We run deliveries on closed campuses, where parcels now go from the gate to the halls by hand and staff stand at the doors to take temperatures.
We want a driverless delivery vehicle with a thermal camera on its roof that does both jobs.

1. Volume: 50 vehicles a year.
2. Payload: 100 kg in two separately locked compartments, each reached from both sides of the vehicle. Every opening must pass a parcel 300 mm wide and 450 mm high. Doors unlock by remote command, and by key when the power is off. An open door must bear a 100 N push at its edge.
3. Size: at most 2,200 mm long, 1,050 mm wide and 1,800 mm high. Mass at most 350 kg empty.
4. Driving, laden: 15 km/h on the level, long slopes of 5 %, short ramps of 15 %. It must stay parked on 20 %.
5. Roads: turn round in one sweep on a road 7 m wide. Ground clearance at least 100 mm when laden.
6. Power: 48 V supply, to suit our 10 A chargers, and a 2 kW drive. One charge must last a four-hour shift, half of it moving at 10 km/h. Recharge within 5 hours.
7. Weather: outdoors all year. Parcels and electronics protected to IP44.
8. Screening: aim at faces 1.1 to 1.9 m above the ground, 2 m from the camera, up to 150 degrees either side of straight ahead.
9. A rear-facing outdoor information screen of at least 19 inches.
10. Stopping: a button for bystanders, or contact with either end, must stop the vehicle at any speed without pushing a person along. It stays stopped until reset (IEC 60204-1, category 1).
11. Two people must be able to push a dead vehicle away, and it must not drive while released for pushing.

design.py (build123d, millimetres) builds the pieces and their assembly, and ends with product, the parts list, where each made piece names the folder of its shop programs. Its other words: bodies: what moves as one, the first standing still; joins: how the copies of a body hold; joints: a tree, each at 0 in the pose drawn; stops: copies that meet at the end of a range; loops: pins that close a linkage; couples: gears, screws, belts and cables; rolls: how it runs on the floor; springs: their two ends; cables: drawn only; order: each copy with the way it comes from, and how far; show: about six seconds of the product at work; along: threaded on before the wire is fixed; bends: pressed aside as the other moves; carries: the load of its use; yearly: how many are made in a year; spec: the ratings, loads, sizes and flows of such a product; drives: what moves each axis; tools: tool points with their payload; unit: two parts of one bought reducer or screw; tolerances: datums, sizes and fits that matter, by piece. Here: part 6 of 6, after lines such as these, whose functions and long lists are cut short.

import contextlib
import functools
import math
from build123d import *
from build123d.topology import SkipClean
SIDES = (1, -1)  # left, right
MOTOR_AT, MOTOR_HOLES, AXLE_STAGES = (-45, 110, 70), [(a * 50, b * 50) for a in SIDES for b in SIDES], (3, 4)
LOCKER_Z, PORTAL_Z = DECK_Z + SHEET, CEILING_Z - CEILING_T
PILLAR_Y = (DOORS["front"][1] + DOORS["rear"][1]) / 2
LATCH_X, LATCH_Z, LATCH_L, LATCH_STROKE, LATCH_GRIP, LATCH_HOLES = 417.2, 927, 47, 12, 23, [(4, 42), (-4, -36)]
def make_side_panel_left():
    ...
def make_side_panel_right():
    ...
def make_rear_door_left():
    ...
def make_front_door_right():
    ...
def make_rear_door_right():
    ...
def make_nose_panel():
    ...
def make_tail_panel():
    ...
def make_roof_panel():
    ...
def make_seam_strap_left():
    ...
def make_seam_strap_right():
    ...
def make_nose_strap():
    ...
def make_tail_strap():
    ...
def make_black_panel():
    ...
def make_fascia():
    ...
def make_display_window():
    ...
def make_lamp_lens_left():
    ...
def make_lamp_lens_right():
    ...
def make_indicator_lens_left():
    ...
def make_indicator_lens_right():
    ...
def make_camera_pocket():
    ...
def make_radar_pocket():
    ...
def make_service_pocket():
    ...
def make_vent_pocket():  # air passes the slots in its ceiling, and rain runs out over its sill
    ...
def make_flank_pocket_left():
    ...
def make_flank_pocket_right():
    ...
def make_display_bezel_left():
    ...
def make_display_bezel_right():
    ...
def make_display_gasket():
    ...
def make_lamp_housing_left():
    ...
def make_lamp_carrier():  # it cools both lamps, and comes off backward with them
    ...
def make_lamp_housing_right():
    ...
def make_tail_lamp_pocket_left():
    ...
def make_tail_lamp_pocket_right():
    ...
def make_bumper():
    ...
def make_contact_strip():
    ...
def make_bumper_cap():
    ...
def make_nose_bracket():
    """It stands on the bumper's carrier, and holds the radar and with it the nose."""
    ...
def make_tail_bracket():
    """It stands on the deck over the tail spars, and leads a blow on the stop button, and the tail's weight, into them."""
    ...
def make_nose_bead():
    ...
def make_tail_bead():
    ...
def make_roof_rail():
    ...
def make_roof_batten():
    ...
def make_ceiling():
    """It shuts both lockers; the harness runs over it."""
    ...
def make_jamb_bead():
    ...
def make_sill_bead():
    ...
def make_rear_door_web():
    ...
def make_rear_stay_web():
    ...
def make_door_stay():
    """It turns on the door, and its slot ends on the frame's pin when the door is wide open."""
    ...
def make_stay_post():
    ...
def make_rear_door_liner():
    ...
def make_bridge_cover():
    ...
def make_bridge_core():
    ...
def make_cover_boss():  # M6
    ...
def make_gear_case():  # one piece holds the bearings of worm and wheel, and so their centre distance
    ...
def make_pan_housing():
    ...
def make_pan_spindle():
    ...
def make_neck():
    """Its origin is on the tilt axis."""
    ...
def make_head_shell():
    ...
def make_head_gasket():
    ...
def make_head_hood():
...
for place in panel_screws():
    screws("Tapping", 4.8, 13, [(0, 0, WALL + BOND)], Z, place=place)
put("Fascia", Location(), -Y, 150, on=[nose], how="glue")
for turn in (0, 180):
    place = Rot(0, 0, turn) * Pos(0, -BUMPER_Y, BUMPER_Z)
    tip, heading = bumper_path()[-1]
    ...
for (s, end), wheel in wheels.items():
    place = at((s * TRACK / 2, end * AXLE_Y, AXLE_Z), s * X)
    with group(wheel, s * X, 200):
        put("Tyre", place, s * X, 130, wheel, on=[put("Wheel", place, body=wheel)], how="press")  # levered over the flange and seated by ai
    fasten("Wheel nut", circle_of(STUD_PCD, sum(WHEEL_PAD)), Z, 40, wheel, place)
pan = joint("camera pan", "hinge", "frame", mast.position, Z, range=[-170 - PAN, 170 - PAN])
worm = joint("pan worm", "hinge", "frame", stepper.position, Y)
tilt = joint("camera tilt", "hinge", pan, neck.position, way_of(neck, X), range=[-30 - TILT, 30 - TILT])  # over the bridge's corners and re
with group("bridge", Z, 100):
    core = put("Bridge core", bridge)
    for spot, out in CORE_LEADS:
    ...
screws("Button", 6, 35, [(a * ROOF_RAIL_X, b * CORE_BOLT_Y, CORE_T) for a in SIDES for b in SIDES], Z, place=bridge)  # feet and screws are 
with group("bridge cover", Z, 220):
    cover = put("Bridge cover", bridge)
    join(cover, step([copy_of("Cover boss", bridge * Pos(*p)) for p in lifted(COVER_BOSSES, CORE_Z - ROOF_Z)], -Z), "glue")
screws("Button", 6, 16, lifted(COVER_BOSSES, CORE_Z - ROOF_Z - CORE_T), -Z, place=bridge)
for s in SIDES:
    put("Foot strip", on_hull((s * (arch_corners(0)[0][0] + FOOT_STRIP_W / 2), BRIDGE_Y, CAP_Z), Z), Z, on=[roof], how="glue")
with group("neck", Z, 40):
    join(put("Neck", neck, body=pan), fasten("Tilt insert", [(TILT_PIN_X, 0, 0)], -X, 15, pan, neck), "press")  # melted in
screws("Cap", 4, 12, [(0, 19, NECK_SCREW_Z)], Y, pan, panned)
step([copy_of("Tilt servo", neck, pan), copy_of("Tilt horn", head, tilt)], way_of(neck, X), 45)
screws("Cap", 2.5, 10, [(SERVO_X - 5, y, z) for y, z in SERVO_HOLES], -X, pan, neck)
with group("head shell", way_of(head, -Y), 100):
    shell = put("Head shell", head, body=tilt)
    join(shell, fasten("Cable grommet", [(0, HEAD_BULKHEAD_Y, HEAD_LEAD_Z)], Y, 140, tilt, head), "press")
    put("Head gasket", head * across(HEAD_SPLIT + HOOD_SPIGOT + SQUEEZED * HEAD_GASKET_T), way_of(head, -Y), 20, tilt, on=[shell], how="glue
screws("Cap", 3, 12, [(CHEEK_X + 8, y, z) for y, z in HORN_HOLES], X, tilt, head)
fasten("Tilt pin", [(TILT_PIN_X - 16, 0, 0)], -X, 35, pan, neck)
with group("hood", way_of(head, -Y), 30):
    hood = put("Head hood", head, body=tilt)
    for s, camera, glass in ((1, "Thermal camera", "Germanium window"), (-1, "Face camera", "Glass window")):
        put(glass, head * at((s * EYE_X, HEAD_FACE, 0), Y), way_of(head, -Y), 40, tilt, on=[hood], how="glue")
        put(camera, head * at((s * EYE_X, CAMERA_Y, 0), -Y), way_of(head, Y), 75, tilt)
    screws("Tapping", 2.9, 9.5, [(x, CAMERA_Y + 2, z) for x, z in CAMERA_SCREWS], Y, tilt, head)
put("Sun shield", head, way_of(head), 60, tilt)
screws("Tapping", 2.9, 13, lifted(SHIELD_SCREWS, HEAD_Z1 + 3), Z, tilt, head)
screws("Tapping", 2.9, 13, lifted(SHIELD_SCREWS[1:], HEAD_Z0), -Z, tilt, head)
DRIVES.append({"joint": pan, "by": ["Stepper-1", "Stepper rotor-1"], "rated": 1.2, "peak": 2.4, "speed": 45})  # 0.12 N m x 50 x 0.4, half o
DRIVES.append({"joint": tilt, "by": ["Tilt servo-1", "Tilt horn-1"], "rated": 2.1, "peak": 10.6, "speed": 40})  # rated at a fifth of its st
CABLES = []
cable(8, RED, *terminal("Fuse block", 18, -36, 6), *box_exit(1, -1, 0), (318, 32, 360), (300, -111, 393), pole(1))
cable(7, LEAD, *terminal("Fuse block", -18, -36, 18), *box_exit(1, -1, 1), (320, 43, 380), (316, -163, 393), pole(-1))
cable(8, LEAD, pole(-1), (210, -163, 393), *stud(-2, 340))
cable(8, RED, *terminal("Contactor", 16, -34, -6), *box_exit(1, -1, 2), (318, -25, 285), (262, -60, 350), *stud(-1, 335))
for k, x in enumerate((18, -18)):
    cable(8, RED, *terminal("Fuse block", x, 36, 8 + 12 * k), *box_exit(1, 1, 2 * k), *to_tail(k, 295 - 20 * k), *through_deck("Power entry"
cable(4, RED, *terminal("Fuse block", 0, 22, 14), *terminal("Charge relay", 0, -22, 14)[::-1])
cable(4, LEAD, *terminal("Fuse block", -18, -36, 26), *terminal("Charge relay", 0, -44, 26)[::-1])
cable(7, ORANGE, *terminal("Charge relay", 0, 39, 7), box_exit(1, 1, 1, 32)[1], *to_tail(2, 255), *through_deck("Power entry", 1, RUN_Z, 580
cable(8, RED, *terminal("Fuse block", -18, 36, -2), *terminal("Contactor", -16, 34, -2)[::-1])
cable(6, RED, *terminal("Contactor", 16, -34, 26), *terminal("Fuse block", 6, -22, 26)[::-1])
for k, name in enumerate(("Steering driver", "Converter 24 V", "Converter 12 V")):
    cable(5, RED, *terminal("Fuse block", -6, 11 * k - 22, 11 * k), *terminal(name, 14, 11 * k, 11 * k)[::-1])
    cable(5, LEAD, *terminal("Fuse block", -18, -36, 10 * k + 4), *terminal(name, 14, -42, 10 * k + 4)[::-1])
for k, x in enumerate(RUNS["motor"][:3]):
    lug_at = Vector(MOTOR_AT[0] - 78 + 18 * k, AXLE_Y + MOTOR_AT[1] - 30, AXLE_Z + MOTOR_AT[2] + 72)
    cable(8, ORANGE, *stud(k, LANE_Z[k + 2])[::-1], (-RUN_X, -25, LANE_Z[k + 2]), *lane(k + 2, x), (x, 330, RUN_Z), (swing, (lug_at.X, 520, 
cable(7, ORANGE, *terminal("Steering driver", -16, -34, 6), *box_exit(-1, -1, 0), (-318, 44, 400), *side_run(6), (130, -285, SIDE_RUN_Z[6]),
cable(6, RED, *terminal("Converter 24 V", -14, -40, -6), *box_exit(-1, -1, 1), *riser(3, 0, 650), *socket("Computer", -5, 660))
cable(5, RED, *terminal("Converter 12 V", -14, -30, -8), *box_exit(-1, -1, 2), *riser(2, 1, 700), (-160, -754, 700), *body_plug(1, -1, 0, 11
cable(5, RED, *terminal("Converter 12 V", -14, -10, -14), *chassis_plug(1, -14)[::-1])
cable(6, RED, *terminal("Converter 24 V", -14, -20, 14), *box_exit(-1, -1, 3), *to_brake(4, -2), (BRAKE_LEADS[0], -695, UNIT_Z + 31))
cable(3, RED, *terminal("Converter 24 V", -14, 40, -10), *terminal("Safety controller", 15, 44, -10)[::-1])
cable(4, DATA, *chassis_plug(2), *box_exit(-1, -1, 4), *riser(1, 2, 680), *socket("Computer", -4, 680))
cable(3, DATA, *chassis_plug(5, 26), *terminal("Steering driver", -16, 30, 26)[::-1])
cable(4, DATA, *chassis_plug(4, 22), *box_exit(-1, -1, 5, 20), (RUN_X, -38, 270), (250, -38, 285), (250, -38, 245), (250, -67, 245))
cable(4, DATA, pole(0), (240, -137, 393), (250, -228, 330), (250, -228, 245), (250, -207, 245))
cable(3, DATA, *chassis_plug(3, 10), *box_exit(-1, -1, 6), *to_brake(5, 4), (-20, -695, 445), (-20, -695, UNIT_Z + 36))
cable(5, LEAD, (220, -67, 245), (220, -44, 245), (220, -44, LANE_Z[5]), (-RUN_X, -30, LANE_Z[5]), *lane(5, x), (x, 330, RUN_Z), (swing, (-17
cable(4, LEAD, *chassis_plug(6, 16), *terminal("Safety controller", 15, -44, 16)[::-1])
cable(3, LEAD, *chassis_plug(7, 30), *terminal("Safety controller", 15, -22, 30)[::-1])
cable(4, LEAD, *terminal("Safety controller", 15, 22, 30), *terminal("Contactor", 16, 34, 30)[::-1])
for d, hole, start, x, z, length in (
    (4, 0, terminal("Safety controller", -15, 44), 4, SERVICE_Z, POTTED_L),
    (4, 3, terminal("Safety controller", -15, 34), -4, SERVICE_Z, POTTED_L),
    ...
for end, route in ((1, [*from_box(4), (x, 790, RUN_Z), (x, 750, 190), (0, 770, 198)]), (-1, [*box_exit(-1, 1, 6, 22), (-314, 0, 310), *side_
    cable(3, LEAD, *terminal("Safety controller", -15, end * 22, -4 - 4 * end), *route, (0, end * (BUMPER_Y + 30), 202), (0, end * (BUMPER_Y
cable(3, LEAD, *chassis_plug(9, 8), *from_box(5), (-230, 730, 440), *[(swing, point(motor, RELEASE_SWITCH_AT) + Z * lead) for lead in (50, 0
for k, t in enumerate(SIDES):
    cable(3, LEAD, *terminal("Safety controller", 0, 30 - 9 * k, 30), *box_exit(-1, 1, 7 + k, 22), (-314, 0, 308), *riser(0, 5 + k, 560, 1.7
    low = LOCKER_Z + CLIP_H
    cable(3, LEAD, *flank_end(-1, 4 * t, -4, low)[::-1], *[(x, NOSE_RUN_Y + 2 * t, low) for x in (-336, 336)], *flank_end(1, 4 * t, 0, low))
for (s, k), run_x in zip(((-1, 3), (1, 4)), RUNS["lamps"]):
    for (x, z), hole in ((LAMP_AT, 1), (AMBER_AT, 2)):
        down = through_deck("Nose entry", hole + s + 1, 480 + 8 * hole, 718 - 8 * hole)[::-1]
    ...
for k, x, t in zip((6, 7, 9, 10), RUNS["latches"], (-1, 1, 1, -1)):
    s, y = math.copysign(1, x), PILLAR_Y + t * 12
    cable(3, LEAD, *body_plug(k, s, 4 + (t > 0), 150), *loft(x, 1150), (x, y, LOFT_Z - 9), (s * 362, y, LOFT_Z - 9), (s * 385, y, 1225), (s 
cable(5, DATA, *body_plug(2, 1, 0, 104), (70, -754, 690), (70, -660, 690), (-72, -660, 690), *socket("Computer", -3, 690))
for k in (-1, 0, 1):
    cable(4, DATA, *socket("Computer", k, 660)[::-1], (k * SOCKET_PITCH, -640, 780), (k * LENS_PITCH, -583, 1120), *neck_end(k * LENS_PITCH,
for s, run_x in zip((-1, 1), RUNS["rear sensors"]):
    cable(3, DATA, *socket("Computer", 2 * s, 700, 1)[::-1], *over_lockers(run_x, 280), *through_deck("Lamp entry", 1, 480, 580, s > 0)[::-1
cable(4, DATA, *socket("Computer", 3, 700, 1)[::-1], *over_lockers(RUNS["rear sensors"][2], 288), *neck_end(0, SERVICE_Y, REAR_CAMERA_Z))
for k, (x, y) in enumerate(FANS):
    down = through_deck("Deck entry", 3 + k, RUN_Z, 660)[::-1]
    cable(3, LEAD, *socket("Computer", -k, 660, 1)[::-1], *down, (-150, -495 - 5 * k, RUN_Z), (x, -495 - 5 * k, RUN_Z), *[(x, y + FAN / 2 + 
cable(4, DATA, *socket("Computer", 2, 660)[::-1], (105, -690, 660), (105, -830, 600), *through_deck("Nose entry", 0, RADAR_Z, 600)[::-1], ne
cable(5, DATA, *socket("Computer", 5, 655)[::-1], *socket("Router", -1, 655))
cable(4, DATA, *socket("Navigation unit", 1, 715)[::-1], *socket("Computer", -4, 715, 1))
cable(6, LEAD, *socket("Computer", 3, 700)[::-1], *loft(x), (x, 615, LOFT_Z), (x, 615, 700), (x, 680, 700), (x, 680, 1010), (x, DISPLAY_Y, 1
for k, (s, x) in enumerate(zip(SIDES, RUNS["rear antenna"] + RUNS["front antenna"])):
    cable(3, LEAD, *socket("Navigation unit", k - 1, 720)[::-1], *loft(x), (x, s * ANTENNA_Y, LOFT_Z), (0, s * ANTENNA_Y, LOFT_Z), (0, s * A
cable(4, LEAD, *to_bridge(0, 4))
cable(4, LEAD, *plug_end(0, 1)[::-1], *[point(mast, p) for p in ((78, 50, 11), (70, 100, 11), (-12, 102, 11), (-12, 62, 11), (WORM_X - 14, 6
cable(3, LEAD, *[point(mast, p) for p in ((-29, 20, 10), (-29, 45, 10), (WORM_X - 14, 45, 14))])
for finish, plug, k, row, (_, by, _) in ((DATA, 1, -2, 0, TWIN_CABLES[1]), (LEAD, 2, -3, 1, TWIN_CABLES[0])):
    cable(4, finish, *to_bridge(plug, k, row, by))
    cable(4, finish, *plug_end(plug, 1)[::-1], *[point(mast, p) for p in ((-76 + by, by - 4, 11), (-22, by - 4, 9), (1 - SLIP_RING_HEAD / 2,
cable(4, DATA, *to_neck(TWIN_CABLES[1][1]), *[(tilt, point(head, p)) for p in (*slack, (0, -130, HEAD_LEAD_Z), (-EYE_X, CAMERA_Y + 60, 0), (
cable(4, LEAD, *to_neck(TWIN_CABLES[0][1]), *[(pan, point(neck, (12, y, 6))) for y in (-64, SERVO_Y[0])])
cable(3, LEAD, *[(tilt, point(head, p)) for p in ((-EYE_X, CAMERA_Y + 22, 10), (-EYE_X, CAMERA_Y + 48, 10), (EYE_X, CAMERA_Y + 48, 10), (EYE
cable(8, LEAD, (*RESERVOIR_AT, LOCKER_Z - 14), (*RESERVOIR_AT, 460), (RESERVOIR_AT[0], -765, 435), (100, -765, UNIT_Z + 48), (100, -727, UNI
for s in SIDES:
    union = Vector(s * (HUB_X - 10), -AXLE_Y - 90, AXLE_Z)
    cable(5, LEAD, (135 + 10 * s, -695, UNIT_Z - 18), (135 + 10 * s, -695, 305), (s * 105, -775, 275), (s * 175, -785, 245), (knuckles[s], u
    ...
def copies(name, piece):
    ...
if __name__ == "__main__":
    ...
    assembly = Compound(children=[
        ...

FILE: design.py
        *copies("Hinge fixed leaf", make_hinge_fixed_leaf()),  # Hinge fixed leaf
        *copies("Hinge moving leaf", make_hinge_moving_leaf()),  # Hinge moving leaf
        *copies("Large washer M5", make_large_washer(5)),  # Large washer M5
        *copies("Cap screw 5x16", make_cap_screw(5, 16)),  # Cap screw 5x16
        *copies("Stay post", make_stay_post()),  # Stay post
        *copies("Door stay", make_door_stay()),  # Door stay
        *copies("Stay collar", make_stay_collar()),  # Stay collar
        *copies("Button screw 6x20", make_button_screw(6, 20)),  # Button screw 6x20
        *copies("Rear door left", make_rear_door_left()),  # Rear door left
        *copies("Rear door web", make_rear_door_web()),  # Rear door web
        *copies("Rear stay web", make_rear_stay_web()),  # Rear stay web
        *copies("Rear door liner", make_rear_door_liner()),  # Rear door liner
        *copies("Front door right", make_front_door_right()),  # Front door right
        *copies("Rear door right", make_rear_door_right()),  # Rear door right
        *copies("Ceiling", make_ceiling()),  # Ceiling
        *copies("Roof rail", make_roof_rail()),  # Roof rail
        *copies("Large washer M6", make_large_washer(6)),  # Large washer M6
        *copies("Button screw 6x40", make_button_screw(6, 40)),  # Button screw 6x40
        *copies("Button screw 6x45", make_button_screw(6, 45)),  # Button screw 6x45
        *copies("Jamb bead", make_jamb_bead()),  # Jamb bead
        *copies("Sill bead", make_sill_bead()),  # Sill bead
        *copies("Side panel left", make_side_panel_left()),  # Side panel left
        *copies("Seam strap left", make_seam_strap_left()),  # Seam strap left
        *copies("Flank pocket left", make_flank_pocket_left()),  # Flank pocket left
        *copies("Side reflector", make_side_reflector()),  # Side reflector
        *copies("Side panel right", make_side_panel_right()),  # Side panel right
        *copies("Seam strap right", make_seam_strap_right()),  # Seam strap right
        *copies("Flank pocket right", make_flank_pocket_right()),  # Flank pocket right
        *copies("Nose panel", make_nose_panel()),  # Nose panel
        *copies("Nose strap", make_nose_strap()),  # Nose strap
        *copies("Radar pocket", make_radar_pocket()),  # Radar pocket
        *copies("Nose bracket", make_nose_bracket()),  # Nose bracket
        *copies("Radar", make_radar()),  # Radar
        *copies("Panel nut", make_panel_nut()),  # Panel nut
        *copies("Lamp housing left", make_lamp_housing_left()),  # Lamp housing left
        *copies("Lamp carrier", make_lamp_carrier()),  # Lamp carrier
        *copies("Head lamp", make_head_lamp()),  # Head lamp
        *copies("Indicator lamp", make_indicator_lamp()),  # Indicator lamp
        *copies("Tapping screw 2.9x13", make_tapping_screw(2.9, 13)),  # Tapping screw 2.9x13
        *copies("Lamp lens left", make_lamp_lens_left()),  # Lamp lens left
        *copies("Indicator lens left", make_indicator_lens_left()),  # Indicator lens left
        *copies("Lamp housing right", make_lamp_housing_right()),  # Lamp housing right
        *copies("Lamp lens right", make_lamp_lens_right()),  # Lamp lens right
        *copies("Indicator lens right", make_indicator_lens_right()),  # Indicator lens right
        *copies("Tail panel", make_tail_panel()),  # Tail panel
        *copies("Tail strap", make_tail_strap()),  # Tail strap
        *copies("Vent pocket", make_vent_pocket()),  # Vent pocket
        *copies("Service pocket", make_service_pocket()),  # Service pocket
        *copies("Rear camera", make_rear_camera()),  # Rear camera
        *copies("Reset button", make_reset_button()),  # Reset button
        *copies("Tail bracket", make_tail_bracket()),  # Tail bracket
        *copies("Charge port", make_charge_port()),  # Charge port
        *copies("Stop button body", make_stop_button_body()),  # Stop button body
        *copies("Stop button head", make_stop_button_head()),  # Stop button head
        *copies("Main switch", make_main_switch()),  # Main switch
        *copies("Main switch knob", make_main_switch_knob()),  # Main switch knob
        *copies("Tail lamp pocket left", make_tail_lamp_pocket_left()),  # Tail lamp pocket left
        *copies("Tail lamp", make_tail_lamp()),  # Tail lamp
        *copies("Rear indicator", make_rear_indicator()),  # Rear indicator
        *copies("Ultrasonic sensor", make_ultrasonic_sensor()),  # Ultrasonic sensor
        *copies("Tail lamp pocket right", make_tail_lamp_pocket_right()),  # Tail lamp pocket right
        *copies("Display window", make_display_window()),  # Display window
        *copies("Display bezel left", make_display_bezel_left()),  # Display bezel left
        *copies("Display bezel right", make_display_bezel_right()),  # Display bezel right
        *copies("Display gasket", make_display_gasket()),  # Display gasket
        *copies("Nose bead", make_nose_bead()),  # Nose bead
        *copies("Tail bead", make_tail_bead()),  # Tail bead
        *copies("Roof panel", make_roof_panel()),  # Roof panel
        *copies("Camera pocket", make_camera_pocket()),  # Camera pocket
        *copies("Front camera", make_front_camera()),  # Front camera
        *copies("Antenna base", make_antenna_base()),  # Antenna base
        *copies("Antenna dome", make_antenna_dome()),  # Antenna dome
        *copies("Antenna washer", make_antenna_washer()),  # Antenna washer
        *copies("Jam nut M16", make_jam_nut_m16()),  # Jam nut M16
        *copies("Cable grommet", make_cable_grommet()),  # Cable grommet
        *copies("Roof batten", make_roof_batten()),  # Roof batten
        *copies("Twin grommet", make_twin_grommet()),  # Twin grommet
        *copies("Black panel", make_black_panel()),  # Black panel
        *copies("Fascia", make_fascia()),  # Fascia
        *copies("Bumper", make_bumper()),  # Bumper
        *copies("Rivet nut", make_rivet_nut()),  # Rivet nut
        *copies("Contact strip", make_contact_strip()),  # Contact strip
        *copies("Bumper cap", make_bumper_cap()),  # Bumper cap
        *copies("Wheel", make_wheel()),  # Wheel
        *copies("Tyre", make_tyre()),  # Tyre
        *copies("Wheel nut", make_wheel_nut()),  # Wheel nut
        *copies("Bridge core", make_bridge_core()),  # Bridge core
        *copies("Core grommet", make_core_grommet()),  # Core grommet
        *copies("Lead plug", make_lead_plug()),  # Lead plug
        *copies("Cap screw 4x6", make_cap_screw(4, 6)),  # Cap screw 4x6
        *copies("Gear case", make_gear_case()),  # Gear case
        *copies("Worm", make_worm()),  # Worm
        *copies("Worm bearing inner", make_worm_bearing_inner()),  # Worm bearing inner
        *copies("Worm bearing outer", make_worm_bearing_outer()),  # Worm bearing outer
        *copies("Worm shim", make_worm_shim()),  # Worm shim
        *copies("Stepper", make_stepper()),  # Stepper
        *copies("Stepper rotor", make_stepper_rotor()),  # Stepper rotor
        *copies("Cap screw 2.5x12", make_cap_screw(2.5, 12)),  # Cap screw 2.5x12
        *copies("Pan bearing inner", make_pan_bearing_inner()),  # Pan bearing inner
        *copies("Pan bearing outer", make_pan_bearing_outer()),  # Pan bearing outer
        *copies("Pan seal", make_pan_seal()),  # Pan seal
        *copies("Pan spindle", make_pan_spindle()),  # Pan spindle
        *copies("Worm wheel", make_worm_wheel()),  # Worm wheel
        *copies("Home magnet", make_home_magnet()),  # Home magnet
        *copies("Set screw", make_set_screw()),  # Set screw
        *copies("Slip ring body", make_slip_ring_body()),  # Slip ring body
        *copies("Slip ring shaft", make_slip_ring_shaft()),  # Slip ring shaft
        *copies("Spindle grommet", make_spindle_grommet()),  # Spindle grommet
        *copies("Cap screw 4x12", make_cap_screw(4, 12)),  # Cap screw 4x12
        *copies("Home sensor", make_home_sensor()),  # Home sensor
        *copies("Pan housing", make_pan_housing()),  # Pan housing
        *copies("Cap screw 4x10", make_cap_screw(4, 10)),  # Cap screw 4x10
        *copies("Button screw 6x35", make_button_screw(6, 35)),  # Button screw 6x35
        *copies("Bridge cover", make_bridge_cover()),  # Bridge cover
        *copies("Cover boss", make_cover_boss()),  # Cover boss
        *copies("Foot strip", make_foot_strip()),  # Foot strip
        *copies("Neck", make_neck()),  # Neck
        *copies("Tilt insert", make_tilt_insert()),  # Tilt insert
        *copies("Tilt servo", make_tilt_servo()),  # Tilt servo
        *copies("Tilt horn", make_tilt_horn()),  # Tilt horn
        *copies("Cap screw 2.5x10", make_cap_screw(2.5, 10)),  # Cap screw 2.5x10
        *copies("Head shell", make_head_shell()),  # Head shell
        *copies("Head gasket", make_head_gasket()),  # Head gasket
        *copies("Cap screw 3x12", make_cap_screw(3, 12)),  # Cap screw 3x12
        *copies("Tilt pin", make_tilt_pin()),  # Tilt pin
        *copies("Head hood", make_head_hood()),  # Head hood
        *copies("Germanium window", make_germanium_window()),  # Germanium window
        *copies("Thermal camera", make_thermal_camera()),  # Thermal camera
        *copies("Glass window", make_glass_window()),  # Glass window
        *copies("Face camera", make_face_camera()),  # Face camera
        *copies("Tapping screw 2.9x9.5", make_tapping_screw(2.9, 9.5)),  # Tapping screw 2.9x9.5
        *copies("Sun shield", make_sun_shield()),  # Sun shield
    ])

product = {
    "name": "Driverless delivery vehicle with thermal roof camera",
    "yearly": 50,

    "pieces": PIECES,
    "bodies": BODIES,
    "joins": JOINS,
    "joints": JOINTS,
    "stops": STOPS,
    "loops": LOOPS,
    "springs": SPRINGS,
    "bends": BENDS,
    "tolerances": {"together": [["Knuckle", "Steering arm"]]},  # screwed together, both are reamed for their two dowels in one pass
    "couples": [
        {"follows": rack, "drive": steering, "ratio": RACK_RATIO, "between": ["Rack-1", "Rack pinion-1"], "unit": True},
        {"follows": layshaft, "drive": traction, "ratio": -AXLE_STAGES[1], "between": ["Layshaft-1", "Differential-1"], "unit": True},
        {"follows": rotor, "drive": layshaft, "ratio": -AXLE_STAGES[0], "between": ["Axle input-1", "Layshaft-1"], "unit": True},
        *[{"follows": wheels[s, 1], "drive": traction, "ratio": 1, "between": [f"Half shaft-{k}", "Differential-1"], "unit": True} for k, s in enumerate(SIDES, 1)],  # straight ahead; in a bend the differential lets the wheels differ
        {"follows": worm, "drive": pan, "ratio": 50, "between": ["Worm-1", "Worm wheel-1"], "unit": True},
    ],
    "rolls": {"along": [0, -1, 0], "wheels": [[wheel, f"Tyre-{k}"] for k, wheel in enumerate(wheels.values(), 1)], "driven_by": wheels[1, 1]},
    "drives": DRIVES,
    "tools": [{"on": "Deck-1", "at": [0, PILLAR_Y, LOCKER_Z], "payload_kg": 100}],
    "carries": [{"on": ["Deck-1", "Battery hatch-1", "Box hatch-1"], "newtons": 1000}],
    # 48 V, 125 A: battery > main fuse > main switch > bus of the fuse block, 16 mm2.
    # Charging, 10 A: 25 A port > charge relay > 15 A fuse > battery side of the main switch, 2.5 mm2. Only the charger's pilot closes
    #   the relay, so the open port is dead, and the vehicle charges while it is switched off.
    # 48 V behind the contactor: motor controller (120 A peak) > three phases to the traction motor, and one cable for its Hall sensors
    #   and parking brake; 20 A fuse > steering driver (limited to 15 A) > one hybrid cable to the steering motor and its encoder.
    # 24 V, 20 A, from its converter (15 A fuse): safety controller; brake actuator 5 A; computer 12 A with its fused sockets, one cable from each to display, router,
    #   navigation unit, three front cameras, rear camera, radar, two ultrasonic sensors, two fans, pan stepper (with its home sensor) and,
    #   through the slip ring, tilt servo (4.4 A at stall) and face camera (with the thermal core on its port).
    # 12 V, 10 A, from its converter (5 A fuse): chassis board 0.5 A with the contactor's coil; body board 5 A with four latches,
    #   and head, tail, stop, left and right lamps.
    # CAN: computer, body board, chassis board, steering driver, brake actuator, motor controller, battery management.
    # Stop, category 1 of IEC 60204-1, all by wire: the safety controller watches two channels through all three buttons in series, each with its own test pulse and
    #   cable, and the 8k2 of both contact strips. A press, a hit, a short or a break opens its outputs: RUN, so that the actuator brakes all four
    #   wheels, and DRIVE, the motor's enable. Steering stays alive for 2 s; then its delayed output drops the contactor, and the holding brake
    #   (910 N at the tyres) falls in. It stays so until the reset button is pressed, with every input whole and the contactor's mirror contact closed.
    # DRIVE reaches the motor controller through the charge port's plug switch and the brake's release switch: plugged in, or with the brake
    #   lifted by hand, the vehicle cannot drive. The strips guard only creeping; at speed radar and cameras keep the distance.
    "cables": CABLES,
    "order": ORDER,
    "show": [
        {"move": {traction: 230, pan: -50, steering: -160}, "seconds": 1.5},
        {"move": {traction: 360, pan: 70, tilt: -25, steering: 0}, "seconds": 1.3},
        {"move": {tilt: 9, "left front latch": LATCH_STROKE, "left rear latch": LATCH_STROKE}, "seconds": 0.6},
        {"move": {"left front door": 95, "left rear door": 95}, "seconds": 1.3},
        {"move": {"left front door": 0, "left rear door": 0, tilt: 0}, "seconds": 1.2},
        {"move": {"left front latch": 0, "left rear latch": 0, pan: 0, steering: 250}, "seconds": 0.8},
    ],
    "spec": {
        "size": [915, 1922, 1622], "grams": 280000, "volts": 48, "watts": 2000,
        "ip": 44,  # lockers and both equipment bays; under the deck every electric unit is sealed by itself
        "loads": [{"joint": "left front door", "newtons": 100}, {"joint": steering, "newton_metres": 25}],
        "work": [{"drive": steering, "by": "motor", "out": rack, "travel": 112, "newtons": 600, "rated": 20000}],
    },
}
